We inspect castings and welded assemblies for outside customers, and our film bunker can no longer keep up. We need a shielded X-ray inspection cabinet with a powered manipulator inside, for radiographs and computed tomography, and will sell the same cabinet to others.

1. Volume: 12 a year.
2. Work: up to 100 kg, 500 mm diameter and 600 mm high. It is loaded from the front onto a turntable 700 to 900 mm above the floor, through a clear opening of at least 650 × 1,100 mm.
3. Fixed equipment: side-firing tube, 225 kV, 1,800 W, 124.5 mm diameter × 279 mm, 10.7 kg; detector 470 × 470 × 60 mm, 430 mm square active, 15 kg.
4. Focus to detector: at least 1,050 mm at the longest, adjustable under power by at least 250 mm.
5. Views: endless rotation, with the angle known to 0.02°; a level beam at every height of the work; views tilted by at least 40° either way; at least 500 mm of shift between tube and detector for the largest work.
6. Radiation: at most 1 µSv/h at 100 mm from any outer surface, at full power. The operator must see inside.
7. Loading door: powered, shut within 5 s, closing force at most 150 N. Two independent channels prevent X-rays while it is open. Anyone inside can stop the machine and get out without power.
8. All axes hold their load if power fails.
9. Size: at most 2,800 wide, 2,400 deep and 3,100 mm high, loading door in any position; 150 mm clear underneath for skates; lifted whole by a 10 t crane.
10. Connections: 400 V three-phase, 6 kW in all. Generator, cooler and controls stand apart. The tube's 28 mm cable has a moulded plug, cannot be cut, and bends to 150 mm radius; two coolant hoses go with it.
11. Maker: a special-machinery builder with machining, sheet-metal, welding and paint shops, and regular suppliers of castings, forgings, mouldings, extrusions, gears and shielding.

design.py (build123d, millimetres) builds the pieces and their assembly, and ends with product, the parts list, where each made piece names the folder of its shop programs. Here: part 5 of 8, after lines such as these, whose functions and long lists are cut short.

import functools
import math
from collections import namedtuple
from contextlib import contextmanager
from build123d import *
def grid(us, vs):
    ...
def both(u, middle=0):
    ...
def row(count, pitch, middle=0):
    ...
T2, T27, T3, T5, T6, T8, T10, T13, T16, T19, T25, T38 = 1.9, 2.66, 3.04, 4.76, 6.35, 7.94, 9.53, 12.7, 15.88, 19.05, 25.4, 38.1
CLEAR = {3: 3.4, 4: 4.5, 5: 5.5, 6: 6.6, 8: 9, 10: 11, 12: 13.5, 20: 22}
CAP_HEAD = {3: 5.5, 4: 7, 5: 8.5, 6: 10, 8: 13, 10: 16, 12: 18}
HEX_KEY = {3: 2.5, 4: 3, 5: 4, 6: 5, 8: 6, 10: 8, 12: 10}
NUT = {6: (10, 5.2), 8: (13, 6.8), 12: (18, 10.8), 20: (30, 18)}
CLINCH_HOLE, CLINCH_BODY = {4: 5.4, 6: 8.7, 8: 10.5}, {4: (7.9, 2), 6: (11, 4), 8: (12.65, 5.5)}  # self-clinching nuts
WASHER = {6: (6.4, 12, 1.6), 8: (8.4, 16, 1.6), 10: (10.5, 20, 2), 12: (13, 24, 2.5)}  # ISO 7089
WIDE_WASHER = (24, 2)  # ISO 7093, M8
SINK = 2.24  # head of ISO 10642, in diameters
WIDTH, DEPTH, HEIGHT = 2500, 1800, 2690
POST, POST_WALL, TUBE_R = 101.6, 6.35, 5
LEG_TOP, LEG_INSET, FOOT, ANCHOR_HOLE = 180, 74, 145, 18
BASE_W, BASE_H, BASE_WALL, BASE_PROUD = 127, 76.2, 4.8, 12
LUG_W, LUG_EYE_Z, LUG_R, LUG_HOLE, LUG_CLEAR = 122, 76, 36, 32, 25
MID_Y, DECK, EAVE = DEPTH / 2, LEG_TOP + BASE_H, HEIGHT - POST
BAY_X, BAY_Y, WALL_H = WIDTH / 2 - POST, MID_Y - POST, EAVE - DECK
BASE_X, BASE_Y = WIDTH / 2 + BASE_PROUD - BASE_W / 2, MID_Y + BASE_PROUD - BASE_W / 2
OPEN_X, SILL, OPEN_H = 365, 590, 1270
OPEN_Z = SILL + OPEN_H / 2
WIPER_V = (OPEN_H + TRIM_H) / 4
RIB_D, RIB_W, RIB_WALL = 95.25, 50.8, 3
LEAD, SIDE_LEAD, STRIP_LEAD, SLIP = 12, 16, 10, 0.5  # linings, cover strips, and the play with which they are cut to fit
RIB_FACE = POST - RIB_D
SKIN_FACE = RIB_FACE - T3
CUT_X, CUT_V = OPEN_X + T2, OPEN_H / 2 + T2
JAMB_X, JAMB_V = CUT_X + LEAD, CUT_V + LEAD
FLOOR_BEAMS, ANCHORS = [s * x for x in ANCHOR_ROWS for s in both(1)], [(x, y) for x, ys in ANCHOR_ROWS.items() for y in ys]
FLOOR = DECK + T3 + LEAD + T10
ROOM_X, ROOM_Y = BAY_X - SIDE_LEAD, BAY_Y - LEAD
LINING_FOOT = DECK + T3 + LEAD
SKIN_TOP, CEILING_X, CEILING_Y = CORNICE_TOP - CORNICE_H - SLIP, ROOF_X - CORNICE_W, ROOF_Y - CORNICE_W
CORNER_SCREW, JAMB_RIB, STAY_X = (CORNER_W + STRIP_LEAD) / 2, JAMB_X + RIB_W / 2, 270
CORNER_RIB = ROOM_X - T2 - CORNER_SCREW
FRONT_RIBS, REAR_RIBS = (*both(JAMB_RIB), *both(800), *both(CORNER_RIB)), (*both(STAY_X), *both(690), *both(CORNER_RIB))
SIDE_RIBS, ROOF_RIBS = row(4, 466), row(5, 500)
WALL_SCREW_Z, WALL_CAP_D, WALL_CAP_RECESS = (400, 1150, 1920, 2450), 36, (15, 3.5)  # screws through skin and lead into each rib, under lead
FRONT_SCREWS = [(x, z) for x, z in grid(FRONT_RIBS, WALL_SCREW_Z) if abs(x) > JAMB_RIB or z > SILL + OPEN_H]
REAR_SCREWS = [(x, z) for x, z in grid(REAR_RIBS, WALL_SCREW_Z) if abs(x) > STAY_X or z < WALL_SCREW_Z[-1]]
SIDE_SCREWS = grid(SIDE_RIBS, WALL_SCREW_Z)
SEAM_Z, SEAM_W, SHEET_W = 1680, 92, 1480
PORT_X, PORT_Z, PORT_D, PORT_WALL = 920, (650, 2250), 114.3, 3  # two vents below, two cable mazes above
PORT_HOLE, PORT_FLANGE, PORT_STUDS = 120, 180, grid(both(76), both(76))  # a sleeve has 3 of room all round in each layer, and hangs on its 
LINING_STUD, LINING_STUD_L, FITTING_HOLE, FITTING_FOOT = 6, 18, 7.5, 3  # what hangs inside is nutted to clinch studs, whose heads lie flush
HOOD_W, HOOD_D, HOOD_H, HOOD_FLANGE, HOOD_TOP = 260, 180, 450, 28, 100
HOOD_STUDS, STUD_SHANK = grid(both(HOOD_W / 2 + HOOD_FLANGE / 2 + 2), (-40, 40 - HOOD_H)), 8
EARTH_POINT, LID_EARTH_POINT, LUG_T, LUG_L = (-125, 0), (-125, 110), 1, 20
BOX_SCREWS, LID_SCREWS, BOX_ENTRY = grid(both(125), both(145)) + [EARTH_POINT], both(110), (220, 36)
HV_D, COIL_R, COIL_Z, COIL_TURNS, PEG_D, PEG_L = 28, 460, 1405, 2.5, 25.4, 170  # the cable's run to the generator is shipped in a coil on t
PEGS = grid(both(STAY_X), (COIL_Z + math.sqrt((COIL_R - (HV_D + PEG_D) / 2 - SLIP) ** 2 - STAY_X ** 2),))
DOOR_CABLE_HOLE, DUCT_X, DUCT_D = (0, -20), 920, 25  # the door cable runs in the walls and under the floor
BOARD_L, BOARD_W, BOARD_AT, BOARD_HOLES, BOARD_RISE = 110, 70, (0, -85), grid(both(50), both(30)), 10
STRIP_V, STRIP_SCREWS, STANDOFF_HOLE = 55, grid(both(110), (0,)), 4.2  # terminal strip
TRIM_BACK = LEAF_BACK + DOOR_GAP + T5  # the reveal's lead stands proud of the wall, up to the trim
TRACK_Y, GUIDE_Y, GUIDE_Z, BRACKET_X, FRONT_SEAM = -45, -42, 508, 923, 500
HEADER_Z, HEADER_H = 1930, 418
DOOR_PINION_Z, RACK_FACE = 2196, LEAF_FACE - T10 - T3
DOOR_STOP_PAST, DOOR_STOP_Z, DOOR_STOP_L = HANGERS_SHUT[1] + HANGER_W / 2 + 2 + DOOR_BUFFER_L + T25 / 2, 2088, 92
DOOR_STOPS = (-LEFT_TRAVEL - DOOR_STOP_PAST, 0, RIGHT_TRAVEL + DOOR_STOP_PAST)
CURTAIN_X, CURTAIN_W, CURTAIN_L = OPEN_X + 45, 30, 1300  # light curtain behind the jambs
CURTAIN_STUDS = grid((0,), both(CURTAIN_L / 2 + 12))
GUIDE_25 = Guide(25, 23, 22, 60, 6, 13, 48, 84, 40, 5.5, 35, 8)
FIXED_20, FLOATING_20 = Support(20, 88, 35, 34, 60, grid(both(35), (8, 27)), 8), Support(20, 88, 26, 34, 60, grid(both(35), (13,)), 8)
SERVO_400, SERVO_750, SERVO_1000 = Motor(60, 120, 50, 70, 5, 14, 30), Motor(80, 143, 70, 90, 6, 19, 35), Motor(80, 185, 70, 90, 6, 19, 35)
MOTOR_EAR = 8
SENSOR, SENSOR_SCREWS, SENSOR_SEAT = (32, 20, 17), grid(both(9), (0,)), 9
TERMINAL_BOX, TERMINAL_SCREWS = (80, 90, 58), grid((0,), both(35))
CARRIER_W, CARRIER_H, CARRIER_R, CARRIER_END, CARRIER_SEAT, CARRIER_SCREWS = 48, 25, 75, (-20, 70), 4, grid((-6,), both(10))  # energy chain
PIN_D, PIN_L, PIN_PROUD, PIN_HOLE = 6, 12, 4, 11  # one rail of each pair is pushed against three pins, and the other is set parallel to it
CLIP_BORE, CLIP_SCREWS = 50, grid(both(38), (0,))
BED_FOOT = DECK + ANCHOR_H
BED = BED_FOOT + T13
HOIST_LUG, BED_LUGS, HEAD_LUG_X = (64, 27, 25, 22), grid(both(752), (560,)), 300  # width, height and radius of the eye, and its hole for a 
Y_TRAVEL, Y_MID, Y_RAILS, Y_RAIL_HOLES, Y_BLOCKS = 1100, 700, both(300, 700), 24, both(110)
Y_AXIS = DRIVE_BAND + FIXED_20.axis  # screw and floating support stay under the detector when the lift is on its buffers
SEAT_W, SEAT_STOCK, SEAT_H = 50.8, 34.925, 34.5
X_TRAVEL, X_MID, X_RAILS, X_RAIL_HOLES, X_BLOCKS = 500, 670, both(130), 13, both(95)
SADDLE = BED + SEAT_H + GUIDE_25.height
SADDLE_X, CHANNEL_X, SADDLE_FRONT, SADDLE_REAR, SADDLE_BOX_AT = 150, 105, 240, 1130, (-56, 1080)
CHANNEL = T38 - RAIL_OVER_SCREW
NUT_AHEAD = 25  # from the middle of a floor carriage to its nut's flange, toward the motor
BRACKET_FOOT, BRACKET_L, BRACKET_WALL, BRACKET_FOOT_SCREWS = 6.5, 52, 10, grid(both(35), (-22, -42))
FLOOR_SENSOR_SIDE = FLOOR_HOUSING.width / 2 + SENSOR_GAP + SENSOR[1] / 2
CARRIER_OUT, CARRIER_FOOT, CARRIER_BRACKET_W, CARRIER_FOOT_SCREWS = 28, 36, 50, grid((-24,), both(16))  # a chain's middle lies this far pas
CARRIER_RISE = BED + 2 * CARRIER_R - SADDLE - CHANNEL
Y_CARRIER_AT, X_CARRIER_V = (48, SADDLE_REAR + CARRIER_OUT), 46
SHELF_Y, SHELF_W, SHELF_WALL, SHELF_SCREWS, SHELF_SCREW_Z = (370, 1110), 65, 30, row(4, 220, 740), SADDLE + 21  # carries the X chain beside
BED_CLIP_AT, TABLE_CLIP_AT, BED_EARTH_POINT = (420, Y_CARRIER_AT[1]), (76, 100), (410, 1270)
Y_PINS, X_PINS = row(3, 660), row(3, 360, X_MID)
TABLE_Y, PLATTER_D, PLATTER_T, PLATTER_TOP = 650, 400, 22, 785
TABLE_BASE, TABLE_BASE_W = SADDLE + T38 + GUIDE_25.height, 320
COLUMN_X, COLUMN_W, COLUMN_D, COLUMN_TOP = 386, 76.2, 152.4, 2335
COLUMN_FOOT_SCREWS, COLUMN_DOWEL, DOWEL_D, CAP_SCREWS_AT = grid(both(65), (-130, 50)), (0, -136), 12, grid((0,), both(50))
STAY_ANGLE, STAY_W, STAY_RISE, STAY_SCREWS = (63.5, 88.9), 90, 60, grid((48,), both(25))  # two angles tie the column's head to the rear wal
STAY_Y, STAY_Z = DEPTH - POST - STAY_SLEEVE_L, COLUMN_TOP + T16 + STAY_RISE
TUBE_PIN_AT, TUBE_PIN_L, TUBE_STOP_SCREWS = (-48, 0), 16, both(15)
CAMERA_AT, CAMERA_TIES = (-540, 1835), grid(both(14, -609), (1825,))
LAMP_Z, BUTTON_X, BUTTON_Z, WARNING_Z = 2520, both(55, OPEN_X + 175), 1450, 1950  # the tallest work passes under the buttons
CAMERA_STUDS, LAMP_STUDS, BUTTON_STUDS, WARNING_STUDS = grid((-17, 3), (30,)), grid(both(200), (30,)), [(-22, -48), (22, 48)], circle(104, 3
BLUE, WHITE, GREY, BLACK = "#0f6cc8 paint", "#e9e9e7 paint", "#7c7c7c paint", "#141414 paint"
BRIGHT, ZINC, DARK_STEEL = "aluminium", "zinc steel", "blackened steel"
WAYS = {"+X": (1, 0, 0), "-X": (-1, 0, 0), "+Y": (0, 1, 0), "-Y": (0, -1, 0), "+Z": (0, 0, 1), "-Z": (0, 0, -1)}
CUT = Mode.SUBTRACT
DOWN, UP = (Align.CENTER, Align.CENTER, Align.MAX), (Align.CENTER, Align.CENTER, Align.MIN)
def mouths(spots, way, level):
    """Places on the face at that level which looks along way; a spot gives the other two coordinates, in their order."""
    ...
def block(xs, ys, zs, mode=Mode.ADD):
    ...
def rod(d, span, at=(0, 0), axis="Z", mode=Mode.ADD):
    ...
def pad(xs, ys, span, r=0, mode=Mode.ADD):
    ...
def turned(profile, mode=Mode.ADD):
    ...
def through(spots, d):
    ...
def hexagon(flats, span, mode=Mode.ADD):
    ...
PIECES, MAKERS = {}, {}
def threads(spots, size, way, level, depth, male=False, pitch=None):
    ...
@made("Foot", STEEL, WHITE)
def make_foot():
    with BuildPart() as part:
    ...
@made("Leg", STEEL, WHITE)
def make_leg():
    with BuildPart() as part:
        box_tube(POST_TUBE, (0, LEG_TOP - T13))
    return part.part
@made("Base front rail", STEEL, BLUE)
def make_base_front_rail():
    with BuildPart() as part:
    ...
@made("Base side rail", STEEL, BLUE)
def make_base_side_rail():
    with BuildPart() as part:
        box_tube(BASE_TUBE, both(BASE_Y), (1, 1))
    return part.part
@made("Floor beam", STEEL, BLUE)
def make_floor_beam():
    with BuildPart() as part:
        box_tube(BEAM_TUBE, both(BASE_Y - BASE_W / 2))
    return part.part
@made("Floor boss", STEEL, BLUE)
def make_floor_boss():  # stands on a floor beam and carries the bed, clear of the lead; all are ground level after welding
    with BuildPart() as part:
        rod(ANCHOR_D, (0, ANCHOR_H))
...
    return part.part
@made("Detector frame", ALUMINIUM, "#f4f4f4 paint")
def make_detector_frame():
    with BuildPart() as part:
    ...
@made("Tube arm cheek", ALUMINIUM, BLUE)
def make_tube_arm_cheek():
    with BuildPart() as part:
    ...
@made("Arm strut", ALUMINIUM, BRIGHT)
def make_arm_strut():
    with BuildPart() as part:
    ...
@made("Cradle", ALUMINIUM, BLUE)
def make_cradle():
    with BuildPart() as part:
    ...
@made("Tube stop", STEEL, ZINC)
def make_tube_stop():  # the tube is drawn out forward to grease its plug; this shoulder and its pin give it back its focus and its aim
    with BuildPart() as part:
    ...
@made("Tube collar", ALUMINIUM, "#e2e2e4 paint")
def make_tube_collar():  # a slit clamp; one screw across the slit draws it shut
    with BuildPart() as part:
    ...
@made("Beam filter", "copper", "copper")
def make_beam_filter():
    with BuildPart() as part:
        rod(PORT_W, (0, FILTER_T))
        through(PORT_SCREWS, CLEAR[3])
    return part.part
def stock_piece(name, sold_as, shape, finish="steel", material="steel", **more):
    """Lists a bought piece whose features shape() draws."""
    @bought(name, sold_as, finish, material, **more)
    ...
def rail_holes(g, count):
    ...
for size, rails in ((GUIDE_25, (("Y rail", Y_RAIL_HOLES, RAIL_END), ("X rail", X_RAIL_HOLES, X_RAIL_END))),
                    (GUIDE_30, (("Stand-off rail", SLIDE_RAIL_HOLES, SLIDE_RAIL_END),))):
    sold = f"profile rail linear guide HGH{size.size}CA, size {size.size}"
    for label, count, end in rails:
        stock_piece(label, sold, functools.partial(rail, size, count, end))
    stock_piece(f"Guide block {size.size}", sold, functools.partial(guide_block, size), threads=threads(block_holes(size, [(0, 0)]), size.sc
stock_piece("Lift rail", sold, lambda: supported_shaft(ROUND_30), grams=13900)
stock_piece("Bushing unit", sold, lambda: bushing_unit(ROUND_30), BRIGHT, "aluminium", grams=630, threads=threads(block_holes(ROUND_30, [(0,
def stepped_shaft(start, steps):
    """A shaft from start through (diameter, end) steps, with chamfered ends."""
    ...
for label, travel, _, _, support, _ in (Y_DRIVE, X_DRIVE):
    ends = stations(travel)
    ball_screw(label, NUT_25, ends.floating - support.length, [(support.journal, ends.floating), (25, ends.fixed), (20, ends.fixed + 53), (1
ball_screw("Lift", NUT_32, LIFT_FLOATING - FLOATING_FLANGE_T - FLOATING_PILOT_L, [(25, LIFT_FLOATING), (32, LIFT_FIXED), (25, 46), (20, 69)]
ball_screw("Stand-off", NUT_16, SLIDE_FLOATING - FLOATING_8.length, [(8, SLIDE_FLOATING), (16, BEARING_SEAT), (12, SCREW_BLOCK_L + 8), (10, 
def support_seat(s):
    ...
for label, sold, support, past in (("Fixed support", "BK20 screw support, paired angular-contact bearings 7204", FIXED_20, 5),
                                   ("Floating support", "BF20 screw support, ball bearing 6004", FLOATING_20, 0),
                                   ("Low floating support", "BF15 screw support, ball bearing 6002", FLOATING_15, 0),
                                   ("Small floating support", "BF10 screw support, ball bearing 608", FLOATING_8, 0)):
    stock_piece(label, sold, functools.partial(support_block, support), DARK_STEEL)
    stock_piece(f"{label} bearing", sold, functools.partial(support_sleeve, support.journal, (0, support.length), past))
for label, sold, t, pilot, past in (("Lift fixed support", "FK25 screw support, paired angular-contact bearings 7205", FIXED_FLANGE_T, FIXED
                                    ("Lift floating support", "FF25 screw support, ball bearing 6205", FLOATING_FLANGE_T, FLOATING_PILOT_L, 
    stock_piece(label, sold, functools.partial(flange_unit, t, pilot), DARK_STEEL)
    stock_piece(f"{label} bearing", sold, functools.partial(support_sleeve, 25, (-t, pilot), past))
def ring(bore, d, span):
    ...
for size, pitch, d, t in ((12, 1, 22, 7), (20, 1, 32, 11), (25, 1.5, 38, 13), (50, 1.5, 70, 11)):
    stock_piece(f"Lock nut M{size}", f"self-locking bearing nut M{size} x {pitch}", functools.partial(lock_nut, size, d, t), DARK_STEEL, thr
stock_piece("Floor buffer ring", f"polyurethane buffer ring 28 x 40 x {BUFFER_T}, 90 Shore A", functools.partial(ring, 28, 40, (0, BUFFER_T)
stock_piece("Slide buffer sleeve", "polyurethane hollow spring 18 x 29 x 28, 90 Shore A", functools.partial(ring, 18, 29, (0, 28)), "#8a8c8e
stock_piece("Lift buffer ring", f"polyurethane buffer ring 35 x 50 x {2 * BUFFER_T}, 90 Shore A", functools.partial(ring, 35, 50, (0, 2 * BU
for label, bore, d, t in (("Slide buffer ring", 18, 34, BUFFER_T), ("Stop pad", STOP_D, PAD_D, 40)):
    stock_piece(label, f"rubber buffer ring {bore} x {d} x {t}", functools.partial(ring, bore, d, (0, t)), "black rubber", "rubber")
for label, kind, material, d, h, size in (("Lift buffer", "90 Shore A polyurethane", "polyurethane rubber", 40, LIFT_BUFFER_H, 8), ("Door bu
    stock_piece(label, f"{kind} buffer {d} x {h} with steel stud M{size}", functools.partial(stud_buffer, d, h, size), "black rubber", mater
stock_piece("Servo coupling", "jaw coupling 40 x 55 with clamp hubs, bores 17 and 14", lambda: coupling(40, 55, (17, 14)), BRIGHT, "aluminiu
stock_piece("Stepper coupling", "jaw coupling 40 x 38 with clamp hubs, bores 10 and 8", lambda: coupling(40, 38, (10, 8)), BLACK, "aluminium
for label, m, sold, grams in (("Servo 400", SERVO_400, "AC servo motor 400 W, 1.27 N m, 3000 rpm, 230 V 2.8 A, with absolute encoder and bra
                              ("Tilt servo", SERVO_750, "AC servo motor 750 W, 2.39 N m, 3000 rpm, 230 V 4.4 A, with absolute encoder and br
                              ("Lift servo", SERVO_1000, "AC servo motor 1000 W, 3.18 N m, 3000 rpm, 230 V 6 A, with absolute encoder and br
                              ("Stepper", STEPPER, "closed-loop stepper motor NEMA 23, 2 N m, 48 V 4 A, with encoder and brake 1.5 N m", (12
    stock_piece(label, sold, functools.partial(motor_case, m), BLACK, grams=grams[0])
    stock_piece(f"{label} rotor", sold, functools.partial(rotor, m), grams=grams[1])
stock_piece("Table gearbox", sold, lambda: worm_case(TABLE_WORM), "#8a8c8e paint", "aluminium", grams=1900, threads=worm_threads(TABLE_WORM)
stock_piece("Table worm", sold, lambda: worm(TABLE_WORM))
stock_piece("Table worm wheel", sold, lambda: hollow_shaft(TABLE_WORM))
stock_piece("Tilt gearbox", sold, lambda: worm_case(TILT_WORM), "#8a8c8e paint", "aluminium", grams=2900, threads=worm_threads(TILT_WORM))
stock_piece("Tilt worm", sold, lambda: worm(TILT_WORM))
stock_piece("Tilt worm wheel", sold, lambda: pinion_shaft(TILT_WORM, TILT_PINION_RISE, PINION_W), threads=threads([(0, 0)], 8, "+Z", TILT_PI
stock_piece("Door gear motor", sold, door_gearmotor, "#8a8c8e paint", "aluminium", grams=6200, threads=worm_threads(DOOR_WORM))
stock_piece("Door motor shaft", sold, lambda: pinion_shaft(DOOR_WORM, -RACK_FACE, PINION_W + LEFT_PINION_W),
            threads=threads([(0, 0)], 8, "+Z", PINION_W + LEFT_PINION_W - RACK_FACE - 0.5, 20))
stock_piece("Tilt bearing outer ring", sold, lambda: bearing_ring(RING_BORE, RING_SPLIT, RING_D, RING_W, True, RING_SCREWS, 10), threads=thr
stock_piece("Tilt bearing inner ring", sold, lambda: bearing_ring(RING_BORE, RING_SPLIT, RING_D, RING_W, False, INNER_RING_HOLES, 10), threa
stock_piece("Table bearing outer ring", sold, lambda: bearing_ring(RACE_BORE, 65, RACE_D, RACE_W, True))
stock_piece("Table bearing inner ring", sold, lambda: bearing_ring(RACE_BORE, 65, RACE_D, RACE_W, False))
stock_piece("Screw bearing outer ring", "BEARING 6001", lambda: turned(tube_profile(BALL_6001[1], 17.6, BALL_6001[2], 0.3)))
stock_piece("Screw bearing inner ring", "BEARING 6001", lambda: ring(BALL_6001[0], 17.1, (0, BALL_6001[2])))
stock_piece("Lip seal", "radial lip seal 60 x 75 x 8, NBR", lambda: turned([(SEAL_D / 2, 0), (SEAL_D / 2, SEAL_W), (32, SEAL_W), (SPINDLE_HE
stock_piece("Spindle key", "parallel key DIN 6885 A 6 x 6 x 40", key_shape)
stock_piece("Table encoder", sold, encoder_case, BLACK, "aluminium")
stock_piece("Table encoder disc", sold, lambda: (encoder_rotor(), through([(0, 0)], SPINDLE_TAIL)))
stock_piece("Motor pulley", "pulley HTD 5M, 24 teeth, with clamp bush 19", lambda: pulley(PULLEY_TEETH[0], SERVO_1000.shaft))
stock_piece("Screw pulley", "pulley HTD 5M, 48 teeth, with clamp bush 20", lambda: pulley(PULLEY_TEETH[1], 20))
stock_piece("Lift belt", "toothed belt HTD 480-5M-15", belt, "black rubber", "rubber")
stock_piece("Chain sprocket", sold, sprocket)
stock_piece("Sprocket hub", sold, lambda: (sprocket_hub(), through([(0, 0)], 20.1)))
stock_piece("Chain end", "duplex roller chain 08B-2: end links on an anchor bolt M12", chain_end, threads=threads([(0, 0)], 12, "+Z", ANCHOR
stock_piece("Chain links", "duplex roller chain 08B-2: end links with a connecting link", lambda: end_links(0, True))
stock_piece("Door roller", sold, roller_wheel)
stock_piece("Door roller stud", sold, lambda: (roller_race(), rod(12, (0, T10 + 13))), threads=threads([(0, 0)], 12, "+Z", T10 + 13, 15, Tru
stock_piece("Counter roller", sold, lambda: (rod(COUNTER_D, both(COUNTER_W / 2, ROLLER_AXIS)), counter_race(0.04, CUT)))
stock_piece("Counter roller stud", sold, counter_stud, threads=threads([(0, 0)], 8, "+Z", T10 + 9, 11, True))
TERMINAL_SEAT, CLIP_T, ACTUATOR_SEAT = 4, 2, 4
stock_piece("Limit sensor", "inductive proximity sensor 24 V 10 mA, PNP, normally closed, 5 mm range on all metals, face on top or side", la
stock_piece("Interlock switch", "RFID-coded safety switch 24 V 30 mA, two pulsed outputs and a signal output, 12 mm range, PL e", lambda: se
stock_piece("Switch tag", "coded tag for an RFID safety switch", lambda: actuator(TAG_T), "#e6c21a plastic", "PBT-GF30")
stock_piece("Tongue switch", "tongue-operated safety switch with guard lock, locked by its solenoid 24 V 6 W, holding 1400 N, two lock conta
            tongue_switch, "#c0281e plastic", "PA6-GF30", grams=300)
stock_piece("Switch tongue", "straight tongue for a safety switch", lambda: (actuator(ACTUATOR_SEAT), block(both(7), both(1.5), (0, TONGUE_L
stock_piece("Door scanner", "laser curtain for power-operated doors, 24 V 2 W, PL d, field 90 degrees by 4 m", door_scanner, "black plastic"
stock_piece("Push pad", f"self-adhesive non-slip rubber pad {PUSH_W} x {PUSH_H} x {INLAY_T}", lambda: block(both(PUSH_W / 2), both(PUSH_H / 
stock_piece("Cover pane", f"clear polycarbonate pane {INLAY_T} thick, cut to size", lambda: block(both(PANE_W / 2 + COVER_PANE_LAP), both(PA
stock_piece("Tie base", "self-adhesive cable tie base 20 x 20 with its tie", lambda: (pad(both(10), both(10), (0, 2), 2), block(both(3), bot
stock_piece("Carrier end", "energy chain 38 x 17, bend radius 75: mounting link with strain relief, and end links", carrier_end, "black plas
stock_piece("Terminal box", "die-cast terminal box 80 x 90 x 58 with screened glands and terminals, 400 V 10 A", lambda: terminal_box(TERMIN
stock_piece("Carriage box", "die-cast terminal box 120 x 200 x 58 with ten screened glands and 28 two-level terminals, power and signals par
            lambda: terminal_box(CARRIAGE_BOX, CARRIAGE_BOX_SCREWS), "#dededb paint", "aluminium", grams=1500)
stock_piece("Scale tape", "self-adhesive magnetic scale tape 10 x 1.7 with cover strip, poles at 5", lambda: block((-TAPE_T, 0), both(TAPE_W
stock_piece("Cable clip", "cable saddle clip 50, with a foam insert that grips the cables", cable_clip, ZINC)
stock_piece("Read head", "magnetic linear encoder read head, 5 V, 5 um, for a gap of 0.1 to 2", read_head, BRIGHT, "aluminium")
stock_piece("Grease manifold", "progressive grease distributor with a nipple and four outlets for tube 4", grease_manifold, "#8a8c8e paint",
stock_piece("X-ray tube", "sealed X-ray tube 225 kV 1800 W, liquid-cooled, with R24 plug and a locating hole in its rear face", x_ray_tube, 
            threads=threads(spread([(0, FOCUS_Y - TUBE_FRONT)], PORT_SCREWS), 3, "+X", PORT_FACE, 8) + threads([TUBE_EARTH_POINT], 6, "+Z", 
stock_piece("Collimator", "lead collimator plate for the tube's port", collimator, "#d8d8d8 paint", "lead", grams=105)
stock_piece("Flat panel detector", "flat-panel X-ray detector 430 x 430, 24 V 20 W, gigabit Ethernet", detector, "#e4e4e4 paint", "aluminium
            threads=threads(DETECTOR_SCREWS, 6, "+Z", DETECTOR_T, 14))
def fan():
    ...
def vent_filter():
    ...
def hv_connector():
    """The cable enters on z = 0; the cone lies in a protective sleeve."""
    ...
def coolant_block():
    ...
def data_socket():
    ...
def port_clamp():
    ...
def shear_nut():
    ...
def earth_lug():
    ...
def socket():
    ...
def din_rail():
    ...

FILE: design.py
def terminal_strip():
    block(both(100), both(24), (4.5, 64))
    block(both(100), both(17.5), (0, 7.5), CUT)
    with Locations(*[(x, 0, 64) for x in row(37, 5.2)]):
        Box(0.6, 48, 6, align=DOWN, mode=CUT)


def light_curtain():
    pad(both(CURTAIN_W / 2), both(CURTAIN_L / 2), (0, CURTAIN_W), 3)
    pad(both(CURTAIN_W / 2 - 3), both(CURTAIN_STUDS[1][1] + 10), (0, FITTING_FOOT), 3)
    through(CURTAIN_STUDS, FITTING_HOLE)


def machine_lamp():
    pad(both(250), both(18), (0, 22), 10)
    for u, v in LAMP_STUDS:
        pad(both(12, u), (0, v + 10), (0, FITTING_FOOT), 3)
    through(LAMP_STUDS, FITTING_HOLE)


def camera():
    pad(both(25), both(18), (0, 30), 4)
    pad((-25, 13), (0, CAMERA_STUDS[0][1] + 10), (0, FITTING_FOOT), 4)
    rod(16, (30, 40))
    rod(30, (-15, 70), (0, 50), "X")
    through(CAMERA_STUDS, FITTING_HOLE)


def button_box():
    pad(both(36), both(36), (0, 55), 6)
    pad(both(34), both(BUTTON_STUDS[1][1] + 10), (0, FITTING_FOOT), 4)
    through(BUTTON_STUDS, FITTING_HOLE)


def beacon():
    turned([(0, 0), (62, 0), (62, FITTING_FOOT), (40, FITTING_FOOT), (40, 40), (35, 40), (35, 100), (0, 100)])
    through(WARNING_STUDS, FITTING_HOLE)


def cable_entry():
    block(both(BOX_ENTRY[0] / 2 + 6), both(BOX_ENTRY[1] / 2 + 6), (0, 8))
    block(both(BOX_ENTRY[0] / 2), both(BOX_ENTRY[1] / 2), (-T2, 0))
    through(grid(ENTRY_HOLES, (0,)), 13)


def grommet(d, wall, length):
    """Its flange lies on z = 0; it is 0.6 tight in a hole of d."""
    turned([(d / 2 - wall, -length), (d / 2 - 1, -length), (d / 2 + 0.3, 2 - length), (d / 2 + 0.3, 0), (d / 2 + wall, 0), (d / 2 + wall, 2), (d / 2 - wall, 2)])


def clinch_nut(size):
    rod(CLINCH_HOLE[size], (-CLINCH_SHANK, 0))
    ring(size, CLINCH_BODY[size][0], (0, CLINCH_BODY[size][1]))


ENTRY_HOLES, FAN_T, FILTER_H, CLINCH_SHANK = row(14, 15), 25, 10, 0.9
stock_piece("Vent fan", "axial fan 120 x 25, 24 V 4 W", fan, "black plastic", "PBT-GF30")
stock_piece("Vent filter", "filter grille for a fan of 120", vent_filter, "black plastic", "ABS")
stock_piece("Power inlet", "keyed power inlet, heavy-duty connector size 16 in a bulkhead housing, 40 poles and earth, 500 V 16 A", socket, "#8a8c8e paint", "aluminium")
stock_piece("Signal socket", "keyed heavy-duty connector size 16 in a bulkhead housing, 72 poles and screen, 250 V 10 A", socket, "#8a8c8e paint", "aluminium")
stock_piece("Earth lug", "toothed ring terminal M6 for 6 mm2, tinned", earth_lug, ZINC, "copper")
stock_piece("Light curtain", "safety light curtain bar, type 4, 24 V 5 W, 14 mm resolution, with end brackets", light_curtain, "#e6c21a paint", "aluminium", grams=1100)
stock_piece("Mounting rail", "DIN rail 35 x 7.5, 240 long", din_rail, ZINC)
stock_piece("Terminal strip", "row of 38 clip-on three-level terminal blocks with screen clamps, 500 V 20 A", terminal_strip, "#9a9a96 plastic", "PA6")
stock_piece("Grommet", "push-in rubber grommet for a hole of 25", lambda: grommet(DUCT_D, 3, 7), "black rubber", "rubber")
stock_piece("Port grommet", "push-in rubber grommet for a bore of 108", lambda: grommet(PORT_D - 2 * PORT_WALL, 3, 20), "black rubber", "rubber")
stock_piece("Cable entry", "cable entry plate with grommets and strain relief", cable_entry, "black rubber", "rubber")
stock_piece("Lamp", "LED machine lamp 24 V 10 W with fixing lugs", machine_lamp, "white plastic", "PC")
stock_piece("Camera", "monitoring camera 24 V 3 W on a wall foot", camera, BLACK, "ABS")
stock_piece("Stop button", "emergency stop button in a flanged box, two normally closed contacts, 24 V 3 A", lambda: (button_box(), rod(22, (55, 70)), rod(40, (70, 82))), "#c0281e plastic", "PC", grams=190)
stock_piece("Release button", "green push button in a flanged box, normally open, 24 V 3 A", lambda: (button_box(), rod(29, (55, 67))), "#2e8b3d plastic", "PC", grams=160)
stock_piece("Warning lamp", "red LED beacon with sounder 24 V 3 W, 85 dB, on a flanged foot", beacon, "#c0281e plastic", "PC", grams=220)
stock_piece("HV connector", "high-voltage plug R28, 225 kV, cone 280 long, moulded on the tube's cable, in its transport sleeve", hv_connector, "black rubber", "rubber", grams=1400)
stock_piece("Coolant block", "twin quick coupling for coolant hoses 10, self-sealing", coolant_block, BRIGHT, "aluminium", grams=300)
stock_piece("Data socket", "screened RJ45 feed-through socket Cat 6A, D-size flange, latching", data_socket, BLACK, "zinc", grams=40)
stock_piece("Port clamp", "split rubber cable clamp for a bore of 108, which grips each cable and hose", port_clamp, "black rubber", "rubber")
stock_piece("Hood stud", "self-clinching stud with a heavy head, M8 x 15, for a hole of 8", lambda: (rod(12.5, (-1.8, 0)), rod(STUD_SHANK, (0, 15))), ZINC, threads=threads([(0, 0)], 8, "+Z", 15, 15 - T3, True))
stock_piece("Shear nut", "shear nut M8, drawn with its hexagon broken off", shear_nut, ZINC, threads=threads([(0, 0)], 8, "+Z", 7, 7))
stock_piece("Rail pin", f"ISO2338 {PIN_D}x{PIN_L}", lambda: stepped_shaft(0, [(PIN_D, PIN_L)]))
stock_piece("Tube pin", f"ISO2338 {PIN_D}x{TUBE_PIN_L}", lambda: stepped_shaft(0, [(PIN_D, TUBE_PIN_L)]))

stock_piece("Board standoff", f"STANDOFF M3x{BOARD_RISE}", lambda: ring(3, STANDOFF_HOLE, (0, BOARD_RISE)))
stock_piece("Earth stud", "weld stud ISO 13918 M6 x 12", lambda: (rod(7.5, (0, 1)), rod(6, (0, 12))), threads=threads([(0, 0)], 6, "+Z", 12, 11, True))
stock_piece("Lining stud", f"STUD M{LINING_STUD}x{LINING_STUD_L}", lambda: turned([(0, 0), (3, 0), (3, LINING_STUD_L - 0.6), (2.4, LINING_STUD_L), (0, LINING_STUD_L)]), ZINC)
stock_piece("Shoe sleeve", f"split compression limiter for M6, {SHOE_SLEEVE[0]} x {SHOE_SLEEVE[1]}", lambda: ring(CLEAR[6], SHOE_SLEEVE[0], (0, SHOE_SLEEVE[1])), ZINC)
stock_piece("Column dowel", f"ISO2338 {DOWEL_D}x28", lambda: stepped_shaft(0, [(DOWEL_D, 28)]))
stock_piece("Axle bolt", "ISO4017 M20x90", lambda: (rod(20, (-90, 0)), hexagon(NUT[20][0], (0, 12.5))), ZINC)
for size, (flats, t) in NUT.items():
    stock_piece(f"Nut M{size}", f"ISO4032 M{size}", lambda size=size, flats=flats, t=t: (hexagon(flats, (0, t)), through([(0, 0)], size)), ZINC)
for size in (4, 6):
    stock_piece(f"Clinch nut M{size}", f"CLINCH M{size}", functools.partial(clinch_nut, size), ZINC)
stock_piece("Clinch nut M8", "self-clinching nut M8", functools.partial(clinch_nut, 8), ZINC, threads=threads([(0, 0)], 8, "+Z", CLINCH_BODY[8][1], CLINCH_BODY[8][1] + CLINCH_SHANK))
for size, (bore, d, t) in WASHER.items():
    stock_piece(f"Washer M{size}", f"ISO7089 M{size}", functools.partial(ring, bore, d, (0, t)), ZINC)
stock_piece("Wide washer M8", "large washer ISO 7093-1 M8", functools.partial(ring, WASHER[8][0], WIDE_WASHER[0], (0, WIDE_WASHER[1])), ZINC)

SCREW_KINDS = {"Cap": "ISO4762", "Button": "ISO7380", "Countersunk": "ISO10642", "Hexagon": "ISO4017", "Flange": "flanged button screw ISO 7380-2"}


def screw_shape(kind, size, length):
    r, tip = size / 2, [(0, -length), (0.4 * size, -length), (size / 2, 0.1 * size - length)]
    if kind == "Hexagon":
        turned([*tip, (r, 0), (0, 0)])
        return hexagon(NUT[size][0], (0, 0.66 * size))
    if kind == "Cap":
        head, top, key = [(r, 0), (CAP_HEAD[size] / 2, 0), (CAP_HEAD[size] / 2, 0.9 * size), (CAP_HEAD[size] / 2 - 0.1 * size, size)], size, HEX_KEY[size]
    elif kind == "Button":
        head, top, key = [(r, 0), (0.875 * size, 0), (0.875 * size, 0.1 * size), (0.7 * size, 0.36 * size), (0.42 * size, 0.55 * size)], 0.55 * size, round(0.62 * size * 2) / 2
    elif kind == "Flange":
        head, top, key = [(r, 0), (1.13 * size, 0), (1.13 * size, 0.2 * size), (0.83 * size, 0.2 * size), (0.42 * size, 0.55 * size)], 0.55 * size, round(0.62 * size * 2) / 2
    else:
        head, top, key = [(r, (1 - SINK) * r), (SINK * r, 0)], 0, round(0.62 * size)
    turned([*tip, *head, (0, top)])
    hexagon(key, (top - 0.45 * size, top), CUT)

def screw(kind, size, length, lock):
    """The name of a standard screw, which is listed when it is first used."""
    name = f"{kind} screw M{size}x{length}" + ", thread lock" * lock
    if name not in PIECES:
        thread = {"threads": threads([(0, 0)], size, "+Z", 0, length, True)} if kind == "Flange" else {}
        stock_piece(name, f"{SCREW_KINDS[kind]} M{size}x{length}", functools.partial(screw_shape, kind, size, length), DARK_STEEL if kind == "Cap" else "stainless steel", **thread)
    return name


# ==== Assembly, in its order. Each step gives its copies their places, their body and their way in

AT, BODY_OF, JOINS, ORDER = {}, {}, [], []
open_steps = [ORDER]


def frame(origin, x="+X", z="+Z"):
    return Plane(origin, x_dir=WAYS[x], z_dir=WAYS[z]).location


def flat(x, y, z, turn=0):
    return Pos(x, y, z) * Rot(0, 0, turn)


def upright(x, y, z):
    """Facing the door: x to the right, y up, z toward the viewer."""
    return frame((x, y, z), "+X", "-Y")


def on_wall(way, inset, z):
    """At the middle of a wall, inset from the posts' outer faces: y up, z outward."""
    out = Vector(WAYS[way])
    reach = (WIDTH if way[1] == "X" else DEPTH) / 2 - inset
    return Plane(Vector(0, MID_Y, z) + out * reach, x_dir=Vector(0, 0, 1).cross(out), z_dir=out).location


def along_edge(way, half_x, half_y, z):
    """For a mitred rail of a frame: x outward, y up."""
    out = Vector(WAYS[way])
    return Plane(Vector(out.X * half_x, MID_Y + out.Y * half_y, z), x_dir=out, z_dir=out.cross(Vector(0, 0, 1))).location


def turned_over(t):
    return Pos(0, 0, t) * Rot(0, 180, 0)


def halves(place, t):
    return [place, place * turned_over(t)]


def pointing(place, way="+Z"):
    return [round(v, 4) + 0.0 for v in (place * Pos(WAYS[way])).position - place.position]


def copies(piece, body, *places):
    first = len(AT.setdefault(piece, []))
    AT[piece] += places
    names = [f"{piece}-{first + k + 1}" for k in range(len(places))]
    BODY_OF.update(dict.fromkeys(names, body))
    return names


def put(names, way, travel=80):
    """way: the side that they come from, or a path of straight moves from their place outward."""
    way = list(WAYS[way]) if isinstance(way, str) else way
    words = {} if not way else {"path": way} if isinstance(way[0], list) else {"from": way, "travel": travel}
    open_steps[-1].append({"put": names, **words})
    return names


def past_lugs(inward, rise=0):
    """The path of a lining, which is lowered clear of the lugs and then moved out to its place."""
    return [[0, 0, rise]] * (rise > 0) + [[LUG_CLEAR * v + 0.0 for v in inward], [0, 0, HEIGHT]]


def fit(piece, body, places, way, travel=80):
    """Puts the copies in one after the other."""
    names = copies(piece, body, *places)
    for name in names:
        put([name], way if open_steps[-1] else None, travel)
    return names


def unit(parts, way, travel=80):
    """The pieces of one bought unit go in together; parts are (piece, body, place)."""
    return put([copies(*part)[0] for part in parts], way if open_steps[-1] else None, travel)


def on_face(piece, body, place, spots, way, level, travel=15):
    return put(copies(piece, body, *[place * mouth for mouth in mouths(spots, way, level)]), pointing(place, way), travel)


def screws(kind, size, length, body, place, spots, way, level, lock=True, washer=False):
    """Screws of the manipulator, the linings and the doors are set with medium-strength thread lock; those of the cabinet's covers and fittings, and the earth points, are not."""
    if washer:
        on_face(f"Washer M{size}", body, place, spots, way, level, length)
        level += math.copysign(WASHER[size][2], sum(WAYS[way]))
    return on_face(screw(kind, size, length, lock), body, place, spots, way, level, length + 3)


@contextmanager
def aside(name, way, travel=150):
    """What is fitted inside is built on the bench, and then put in as one."""
    open_steps.append([])
    yield
    steps = open_steps.pop()
    open_steps[-1].append({"group": name, "steps": steps})
    put([f"@{name}"], way if len(open_steps[-1]) > 1 else None, travel)


@contextmanager
def lowered(*moves):
    """What is fitted inside comes down through the open roof, beside what stands over its place; the moves lead from there outward."""
    first = len(open_steps[-1])
    yield
    for step in open_steps[-1][first:]:
        way, travel = step.pop("from"), step.pop("travel")
        step["path"] = [[v * travel for v in way], *map(list, moves), [0, 0, HEIGHT]]


@functools.cache
def extent(name):
    piece, _, number = name.rpartition("-")
    box, place = MAKERS[piece]().bounding_box(optimal=False), AT[piece][int(number) - 1]
    corners = [tuple((place * Pos(x, y, z)).position) for x, y in grid((box.min.X, box.max.X), (box.min.Y, box.max.Y)) for z in (box.min.Z, box.max.Z)]
    return [(min(values), max(values)) for values in zip(*corners)]


def join(kind, these, those=None):
    """Joins each of these to each of those that it meets along a face."""
    for k, a in enumerate(these):
        for b in these[k + 1:] if those is None else those:
            laps = sorted(min(p[1], q[1]) - max(p[0], q[0]) for p, q in zip(extent(a), extent(b)))
            if laps[0] > -0.3 and laps[1] > 1:
                JOINS.append([a, b, kind])


def motor_unit(piece, m, body, rotor_body, place, length):
    names = unit([(piece, body, place), (f"{piece} rotor", rotor_body, place)], pointing(place, "-Z"), m.reach + 10)
    screws("Cap", m.screw, length, body, place, motor_holes(m), "-Z", -MOTOR_EAR)
    return names


def sensor_at(piece, body, place, seat=SENSOR_SEAT, length=16):
    fit(piece, body, [place], pointing(place), 20)
    screws("Cap", 3, length, body, place, SENSOR_SCREWS, "+Z", seat)
    return place


def earth_at(body, place, length):
    fit("Earth lug", body, [place], pointing(place), 20)
    screws("Button", 6, length, body, place, [(0, 0)], "+Z", LUG_T, lock=False)
    return place


def box_at(body, place, piece="Terminal box", holes=TERMINAL_SCREWS):
    fit(piece, body, [place], pointing(place), 20)
    screws("Cap", 5, 12, body, place, holes, "+Z", TERMINAL_SEAT)
    return place


def clip_at(body, place, length=12):
    clip = fit("Cable clip", body, [place], pointing(place), 20)
    screws("Button", 6, length, body, place, CLIP_SCREWS, "+Z", CLIP_T)
    return clip


def carrier_end_at(body, place, length):
    fit("Carrier end", body, [place], pointing(place), 30)
    screws("Button", 5, length, body, place, CARRIER_SCREWS, "+Z", CARRIER_SEAT)
    return place


def carrier_bracket_at(body, place, way):
    fit("Carrier bracket", body, [place], "+Z", 20)
    screws("Button", 6, 12, body, place, CARRIER_FOOT_SCREWS, "+Y", T3)
    return carrier_end_at(body, place * frame((CARRIER_OUT, CARRIER_RISE, 0), way, "+Y"), 8)


def pins_at(body, place, spots, seat):
    join("press", on_face("Rail pin", body, place, spots, "+Z", PIN_PROUD - PIN_L), seat)


def grommet_at(place, walls, piece="Grommet"):
    join("press", fit(piece, F, [place], pointing(place), 30), walls)


def guide(piece, g, count, body, place, moving, blocks, length, way):
    fit(piece, body, [place], pointing(place), 40)
    screws("Cap", g.screw, length, body, place, rail_holes(g, count), "+Z", g.seat)
    for s in sorted(blocks, reverse=way == "-X"):
        fit(f"Guide block {g.size}", moving, [place * Pos(s, 0)], pointing(place, way), count * g.pitch / 2 + abs(s) + g.block_l)


def screw_and_nut(axis, h, housing, turning, moving, place, s, length, kind="Cap"):
    nut = place * Pos(0, 0, s)
    names = unit([(f"{axis} ball screw", turning, place), (f"{axis} ball nut", moving, nut)], None)
    fit(housing, moving, [nut], pointing(place, "-Z"), 1000)
    screws(kind, h.nut.screw, length, moving, nut, flange_holes(h.nut), "+Z", h.nut.flange_t)
    return names[0]


def support_on(shaft, piece, ring_piece, body, place):
    """The bearing is a light press on its journal. The circlip behind a floating one is left out"""
    buffer = fit(ring_piece, body, [place * Rot(0, 180, 0)], pointing(place), 130)
    case, bearing = unit([(piece, body, place), (f"{piece} bearing", BODY_OF[shaft], place)], pointing(place), 100)
    JOINS.extend([[buffer[0], case, "glue"], [bearing, shaft, "press"]])


def bracket_and_motor(bracket, piece, m, body, coupling_name, place, holes, size, length, axis, turn):
    fit(bracket, body, [place], pointing(place), 60)
    screws("Cap", size, length, body, place, holes, "+Y", BRACKET_FOOT - axis)
    motor = place * Rot(0, 180, 0) * Rot(0, 0, turn)
    JOINS.append([coupling_name, motor_unit(piece, m, body, BODY_OF[coupling_name], motor, 16)[1], "clamp"])
    return motor


def floor_drive(drive, body, moving, place, s, lengths, foot_length):
    axis, at, turning = drive.axis, stations(drive.travel), f"{drive.axis} screw"
    fixed, floating = place * Pos(0, 0, at.fixed), place * Pos(0, 0, at.floating) * Rot(0, 180, 0)
    with aside(f"{axis} screw set", "+Z"):
        shaft = screw_and_nut(axis, drive.housing, drive.housing_piece, turning, moving, place, s + NUT_AHEAD, 25, "Button")  # low heads leave the buffer its stroke
        support_on(shaft, drive.floating_piece, "Floor buffer ring", body, floating)
        support_on(shaft, "Fixed support", "Floor buffer ring", body, fixed)
        fit("Lock nut M20", turning, [fixed * Pos(0, 0, FIXED_20.length + 5)], pointing(place))
        hub = fit("Servo coupling", turning, [fixed * Pos(0, 0, 56)], pointing(place))
        JOINS.append([hub[0], shaft, "clamp"])
    for support, where, length in zip((FIXED_20, drive.floating), (fixed, floating), lengths):
        screws("Cap", support.screw, length, body, where, support.holes, "+Y", support_seat(support))
    motor = bracket_and_motor("Servo bracket", "Servo 400", SERVO_400, body, hub[0], place * Pos(0, 0, at.motor), BRACKET_FOOT_SCREWS, 8, foot_length, FIXED_20.axis, 90)
    eyes = [place * Plane((FLOOR_SENSOR_SIDE, -FIXED_20.axis, s), x_dir=(0, 0, -math.copysign(1, s)), z_dir=(0, 1, 0)).location for s in at.sensors]
    return motor, [sensor_at("Limit sensor", body, eye) for eye in eyes]


def worm_motor(w, place):
    return place * frame((w.flange, w.centres, -w.width / 2), "-Z", "-X")


def pinions_on(body, place, *wheels):
    """Wheels are (piece, width), from the shaft's shoulder outward."""
    for piece, w in wheels:
        fit(piece, body, [place], pointing(place), 60)
        place = place * Pos(0, 0, w)
    fit("End washer", body, [place], pointing(place), 20)
    screws("Countersunk", 8, 20, body, place, [(0, 0)], "+Z", T6)


F = "cabinet"
SIDES, ENDS = ("-X", "+X"), ("-Y", "+Y")
CORNERS = ((-1, -1), (1, -1), (1, 1), (-1, 1))
PORTS, BACK, LINING = grid(both(PORT_X), PORT_Z), DEPTH - SKIN_FACE, POST + LEAD + T2
HOODS = [flat(x, BACK, z + HOOD_TOP) for x, z in PORTS]
STANDS = [flat(a * (WIDTH / 2 - LEG_INSET), MID_Y + b * (MID_Y - LEG_INSET), 0, 90 * k) for k, (a, b) in enumerate(CORNERS)]


def nutted(name, piece, place, nuts, face, level, way, studs=()):
    """A panel whose nuts and studs are pressed in, from its inner face, before it goes onto the frame."""
    with aside(name, way):
        panel = fit(piece, F, [place], None)
        for size, spots in nuts.items():
            join("press", on_face(f"Clinch nut M{size}", F, place, spots, face, level), panel)
        if studs:
            join("press", put(copies("Hood stud", F, *[place * mouth * Rot(0, 180, 0) for mouth in mouths(studs, face, level)]), pointing(place, face), 20), panel)
    return panel


def on_front(x, z):
    return frame((x, LINING, z), "-X", "+Y")


def on_rear(x, z):
    return upright(x, DEPTH - LINING, z)


CURTAINS = [on_front(x, OPEN_Z) for x in both(CURTAIN_X)]
FRONT_FITTINGS = [*[("Light curtain", place, CURTAIN_STUDS) for place in CURTAINS], ("Stop button", on_front(BUTTON_X[0], BUTTON_Z), BUTTON_STUDS),
                  ("Release button", on_front(BUTTON_X[1], BUTTON_Z), BUTTON_STUDS), ("Warning lamp", on_front(BUTTON_X[1], WARNING_Z), WARNING_STUDS)]
REAR_FITTINGS = [("Camera", on_rear(*CAMERA_AT), CAMERA_STUDS), ("Lamp", on_rear(0, LAMP_Z), LAMP_STUDS)]
PORT_FITTINGS = [("Port flange", on_rear(x, z), PORT_STUDS) for x, z in PORTS]


def studded(name, piece, place, wall, fittings):
    """An inner skin, with the studs of those fittings pressed in before it is stood against the lead."""
    with aside(name, past_lugs(pointing(wall, "-Z"))):
        skin = fit(piece, F, [place], None)
        join("press", put(copies("Lining stud", F, *[at * Pos(*stud, -T2) for _, at, studs in fittings for stud in studs]), pointing(wall), LINING_STUD_L + 4), skin)
    return skin


def stud_nuts(place, studs, level, travel=LINING_STUD_L):
    on_face("Washer M6", F, place, studs, "+Z", level, travel)
    on_face("Nut M6", F, place, studs, "+Z", level + WASHER[6][2], travel)


def weld_cabinet():
    base = fit("Base front rail", F, [along_edge("-Y", BASE_X, BASE_Y, DECK - BASE_H / 2)], None)
    base += fit("Base side rail", F, [along_edge(w, BASE_X, BASE_Y, DECK - BASE_H / 2) for w in SIDES], "+Z")
    base += fit("Base front rail", F, [along_edge("+Y", BASE_X, BASE_Y, DECK - BASE_H / 2)], "+Z")
    beams = fit("Floor beam", F, [frame((x, MID_Y, DECK - BASE_H / 2), "+X", "+Y") for x in FLOOR_BEAMS], "+Z")
    bosses = put(copies("Floor boss", F, *[flat(x, y, DECK) for x, y in ALL_ANCHORS]), "+Z")
    legs = fit("Leg", F, [place * Pos(0, 0, T13) for place in STANDS], "-Z")
    feet = fit("Foot", F, STANDS, "-Z")
    floor = fit("Floor skin", F, halves(flat(0, MID_Y, DECK), T3), "+Z")
    spots = [flat(a * (BAY_X + POST / 2), MID_Y + b * (BAY_Y + POST / 2), DECK) for a, b in CORNERS]
    posts = fit("Left front post", F, spots[:1], "+Z") + fit("Right front post", F, spots[1:2], "+Z") + fit("Rear post", F, spots[2:], "+Z")
    middle = POST - RIB_D / 2
    spots = [flat(x, middle, DECK) for x in FRONT_RIBS] + [flat(x, DEPTH - middle, DECK, 180) for x in REAR_RIBS if abs(x) > STAY_X]
    ribs = fit("Wall rib", F, spots + [flat(x, MID_Y + y, DECK, math.copysign(90, x)) for x, y in grid(both(WIDTH / 2 - middle), SIDE_RIBS)], "+Z")
    ribs += fit("Stay rib", F, [flat(x, DEPTH - middle, DECK, 180) for x in both(STAY_X)], "+Z")
    join("weld", fit("Wall boss", F, [upright(x, DEPTH - POST, STAY_Z) for x in both(STAY_X)], "-Y", RIB_D + 10), ribs)
    lintels = fit("Lintel", F, [frame((0, middle, z), "+Z", "+X") for z in both(JAMB_V + RIB_W / 2, OPEN_Z)], "-Y", 150)
    top_rail = lambda way: along_edge(way, BAY_X + POST / 2, BAY_Y + POST / 2, HEIGHT - POST / 2)
    top = fit("Top front rail", F, [top_rail(way) for way in ENDS], "+Z", 120)
    for a, b in CORNERS:
        web = flat(a * (BAY_X + POST / 2), MID_Y + b * (BAY_Y + POST / 2), EAVE + POST_WALL, 45 * a * b) * Rot(90, 0, 0)
        join("weld", fit("Corner web", F, [web], SIDES[a > 0], 130), top)
    top += [name for way in SIDES for name in fit("Top side rail", F, [top_rail(way)], way, 130)]
    lugs = fit("Lifting lug", F, [place * Pos(0, 0, HEIGHT) * Rot(0, 0, 45) * Rot(90, 0, 0) for place in STANDS], "+Z")
    skins = fit("Front strip", F, [on_wall("-Y", RIB_FACE, DECK)], "-Y") + fit("Front skin", F, [on_wall("-Y", RIB_FACE, FRONT_SEAM)], "-Y")
    join("weld", skins)
    header = nutted("header", "Header plate", on_wall("-Y", RIB_FACE, HEADER_Z), {8: HEADER_NUTS}, "-Z", 0, "-Y")
    skins += header + fit("Fascia skin", F, [on_wall("-Y", RIB_FACE, HEADER_Z + HEADER_H)], "-Y")
    for way in SIDES:
        skins += fit("Side skin", F, [Pos(0, SHEET_W / 2 - BAY_Y) * on_wall(way, RIB_FACE, DECK)], way)
        join("weld", fit("Side strip", F, [Pos(0, SHEET_W / 2) * on_wall(way, RIB_FACE, DECK)], way), skins[-1:] + posts)
    for k, (place, way, level) in enumerate(zip(halves(on_wall("+Y", RIB_FACE, DECK), T3), ("-Z", "+Z"), (0, T3))):
        skins += nutted(f"rear skin {k + 1}", "Rear skin", place, SKIN_NUTS, way, level, "+Y", SKIN_STUDS)
    backs = fit("Backing plate", F, [upright(x, RIB_FACE + T13, GUIDE_Z) for x in both(BRACKET_X)], "+Y", 200)
    stops = fit("Door stop", F, [upright(x, 0, DOOR_STOP_Z) for x in DOOR_STOPS], "-Y")
    pegs = fit("Cable peg", F, [frame((x, BACK, z), "-X", "+Y") for x, z in PEGS], "+Y")
    join("weld", pegs, skins + fit("Peg guard", F, [frame((x, BACK + PEG_L, z), "-X", "+Y") for x, z in PEGS], "+Y"))
    for these, those in ((base, None), (top, None), (beams + legs + floor + posts + ribs, base), (feet, legs), (floor + bosses, beams), (floor, None),
                         (posts + ribs + lugs, top), (lintels + skins, ribs), (backs, skins), (stops, header)):
        join("weld", these, those)
    for side, way in zip(both(1), ("+Y", "-Y")):
        y = MID_Y + side * BASE_Y
        grommet_at(flat(DUCT_X, y, DECK), base)
        grommet_at(frame((DUCT_X, y - side * BASE_W / 2, DECK - BASE_H / 2), "+X", way), base)
    grommet_at(upright(DUCT_X, 0, DOOR_PINION_Z), header)
    return floor, ribs, lintels, skins


def line_cabinet(floor, ribs, lintels, skins):
    """The walls are welded and painted before the lead is bonded in; the inner skins are then screwed to the ribs through it. The adhesive's bed is not drawn"""
    def laid(piece, z, t):
        return [name for place, side in zip(halves(flat(0, MID_Y, z), t), (-1, 1)) for name in fit(piece, F, [place], past_lugs((side, 0, 0), 40))]

    def stood(piece, *places):
        return [name for place in places for name in fit(piece, F, [place], past_lugs(pointing(place, "-Z")))]

    def stood_in_halves(piece, wall):
        return [name for place in halves(wall, T2) for name in fit(piece, F, [place], past_lugs(pointing(wall, "-Z")))]

    def capped_screws(wall, spots, level, under):
        screws("Flange", 6, 30, F, wall, spots, "-Z", level)
        join("glue", under, on_face("Wall cap", F, wall, spots, "-Z", level))

    under = laid("Floor lead", DECK + T3, LEAD)
    collars = put(copies("Boss lead", F, *[flat(x, y, LINING_FOOT) for x, y in ALL_ANCHORS]), "+Z")
    reveal = fit("Reveal lead", F, [upright(0, POST, OPEN_Z)], "+Y", 150)
    join("glue", fit("Port lead", F, [upright(x, DEPTH - RIB_FACE, z) for x, z in PORTS], "-Y", 200), skins)
    walls = stood("Front lead", on_wall("-Y", POST + LEAD, LINING_FOOT)) + stood("Rear lead", on_wall("+Y", POST + LEAD, LINING_FOOT))
    walls += stood("Side lead", *[on_wall(w, POST + SIDE_LEAD, LINING_FOOT) for w in SIDES])
    plates = laid("Floor plate", LINING_FOOT, T10)
    wall, inner, rear = on_wall("-Y", LINING, FLOOR), [], []
    for piece, place, side in zip(("Inner button skin", "Inner front skin"), halves(wall, T2), (1, -1)):
        inner += studded(piece.lower(), piece, place, wall, [fitting for fitting in FRONT_FITTINGS if side * fitting[1].position.X > 0])
    for piece, foot, top in (("Lower rear lining", FLOOR, SEAM_Z), ("Upper rear lining", SEAM_Z, SKIN_TOP)):
        wall = on_wall("+Y", LINING, foot)
        rear += studded(piece.lower(), piece, wall, wall, [fitting for fitting in REAR_FITTINGS + PORT_FITTINGS if foot < fitting[1].position.Z < top])
    inner += [name for way in SIDES for name in stood_in_halves("Inner side skin", on_wall(way, POST + SIDE_LEAD + T2, FLOOR))]
    seam = fit("Seam strip", F, [on_wall("+Y", LINING + T2, SEAM_Z)], "-Y", 30)
    corners = [name for k, (a, b) in enumerate(CORNERS)
               for name in fit(f"{'Right' if k % 2 else 'Left'} corner lead", F, [flat(a * (ROOM_X - T2), MID_Y + b * (ROOM_Y - T2), FLOOR, 90 * k)], past_lugs((-a, -b, 0)))]
    for way, spots in zip(ENDS, (FRONT_SCREWS, REAR_SCREWS)):
        capped_screws(on_wall(way, LINING, 0), [(x, z) for x, z in spots if abs(x) < CORNER_RIB], 0, inner + rear)
        capped_screws(on_wall(way, LINING, 0), grid(both(CORNER_RIB), WALL_SCREW_Z), -STRIP_LEAD, corners)
    for way in SIDES:
        capped_screws(on_wall(way, POST + SIDE_LEAD + T2, 0), SIDE_SCREWS, 0, inner)
    liners = fit("Sill liner", F, [frame((0, TRIM_BACK, z), "+Y", "+Z") for z in (SILL - T2, SILL + OPEN_H)], "-Y", 150)
    liners += fit("Jamb liner", F, [frame((x, TRIM_BACK, OPEN_Z), "+Y", "+X") for x in (-CUT_X, OPEN_X)], "-Y", 150)
    trim = fit("Opening trim", F, [upright(0, TRIM_BACK, OPEN_Z)], "-Y")
    wipers = fit("Wiper strip", F, [flat(0, TRIM_BACK, z, 180) for z in both(WIPER_V, OPEN_Z)], "-Y")
    JOINS.extend([half, sheet, "glue"] for sheets in (floor, plates) for half, sheet in zip(under, sheets))
    for these, those in ((under, collars), (reveal, lintels + liners + trim + wipers), (walls, ribs + inner + rear), (seam, rear), (corners, inner + rear)):
        join("glue", these, those)
    return walls, rear


def build_floor_slides():
    plate = fit("Bed", F, [flat(0, Y_MID, BED_FOOT)], None)
    seats = fit("Floor rail seat", F, [frame((0, y, BED), "+Y", "+X") for y in Y_RAILS], "+Z")
    lugs = fit("Hoist lug", F, [frame((x, y, BED), "+Y", "+X") for x, y in BED_LUGS], "+Z")
    join("weld", seats + lugs + fit("Screw seat", F, [frame((-stations(Y_TRAVEL).floating, Y_MID, BED), "+Y", "+X")], "+Z"), plate)
    pins_at(F, flat(0, Y_RAILS[0], BED + SEAT_H), grid(Y_PINS, (pin_side(GUIDE_25),)), seats)
    for y in Y_RAILS:
        guide("Y rail", GUIDE_25, Y_RAIL_HOLES, F, flat(0, y, BED + SEAT_H), "saddle", Y_BLOCKS, 25, "+X")
    WIRED["Y motor"], WIRED["Y limits"] = floor_drive(Y_DRIVE, F, "saddle", frame((0, Y_MID, Y_AXIS), "-Y", "-X"), 0, (60, 55), 16)
    clip_at(F, flat(*BED_CLIP_AT, BED, 90))
    WIRED["bed earth"] = earth_at(F, flat(*BED_EARTH_POINT, BED), 12)
    WIRED["Y chain"] = [carrier_end_at(F, flat(*Y_CARRIER_AT, BED, 180), 12)]
    saddle = flat(0, Y_MID, SADDLE)
    slab = fit("Saddle", "saddle", [saddle], "+Z")
    screws("Cap", 6, 16, "saddle", saddle, Y_BLOCK_SCREWS, "+Z", SADDLE_SEAT)
    screws("Cap", 6, 20, "saddle", saddle, Y_NUT_SCREWS, "+Z", SADDLE_SEAT)
    pins_at("saddle", flat(X_RAILS[0], 0, SADDLE + T38), grid((pin_side(GUIDE_25),), X_PINS), slab)
    for x in X_RAILS:
        guide("X rail", GUIDE_25, X_RAIL_HOLES, "saddle", flat(x, X_MID, SADDLE + T38, 90), "table", [TABLE_Y - X_MID + y for y in X_BLOCKS], 25, "+X")
    axis = frame((0, X_MID, SADDLE + CHANNEL + FIXED_20.axis), "+X", "-Y")
    WIRED["X motor"], WIRED["X limits"] = floor_drive(X_DRIVE, "saddle", "table", axis, X_MID - TABLE_Y, (65, 65), 20)
    WIRED["saddle box"] = box_at("saddle", flat(*SADDLE_BOX_AT, SADDLE + CHANNEL))
    WIRED["Y chain"].append(carrier_bracket_at("saddle", frame((Y_CARRIER_AT[0], SADDLE_REAR, SADDLE + CHANNEL), "+Y", "+X"), "-Z"))


def anchor_bed():
    """The bed is screwed to the frame's bosses, and each screw gets a lead cap."""
    for x, y in ALL_ANCHORS:
        step_aside = (math.copysign(260, x), 0, 0) if abs(x) > COLUMN_X else (0, min(Y_RAILS[1] + 60 - y, -10), 0)
        with lowered((0, 0, 100), step_aside):
            screws("Cap", 12, 30, F, Pos(), [(x, y)], "+Z", BED, washer=True)
            join("glue", on_face("Anchor cap", F, Pos(), [(x, y)], "+Z", BED, 20), ["Bed-1"])
    shelf = frame((SADDLE_X, 0, X_CARRIER_AT[2]), "+X", "-Y")
    fit("Carrier shelf", "saddle", [shelf], "+X")
    with lowered((300, 0, 0)):
        screws("Button", 5, 12, "saddle", shelf, [(SHELF_SCREW_Z - X_CARRIER_AT[2], -y) for y in SHELF_SCREWS], "+X", T3)
    with lowered((0, 0, CARRIER_RISE), (300, 0, 0)):
        WIRED["X chain"] = [carrier_end_at("saddle", flat(*X_CARRIER_AT, -90), 8)]
        WIRED["X chain"].append(carrier_bracket_at("table", frame((TABLE_BASE_W / 2, TABLE_Y + X_CARRIER_V, TABLE_BASE + T16), "+X", "-Y"), "+Z"))


def stay_column(rear):
    """The column's head is tied to two ribs of the rear wall, so that it cannot nod on the bed."""
    for x in both(STAY_X):
        join("glue", fit("Boss lead", F, [upright(x, DEPTH - LINING, STAY_Z)], "-Y", 20), rear)
        fit("Stay sleeve", F, [upright(x, DEPTH - POST, STAY_Z)], "-Y", 30)
        place = frame((x, STAY_Y, COLUMN_TOP + T16), "-Y", "-X")
        stay = fit("Head stay", F, [place], "+Z", HEIGHT - COLUMN_TOP)
        screws("Cap", 12, 55, F, place, [(STAY_RISE, 0)], "+X", T10, washer=True)
        screws("Cap", 10, 25, F, place, STAY_SCREWS, "+Y", T10, washer=True)
        join("glue", on_face("Anchor cap", F, place, [(STAY_RISE, 0)], "+X", T10, 20), stay)
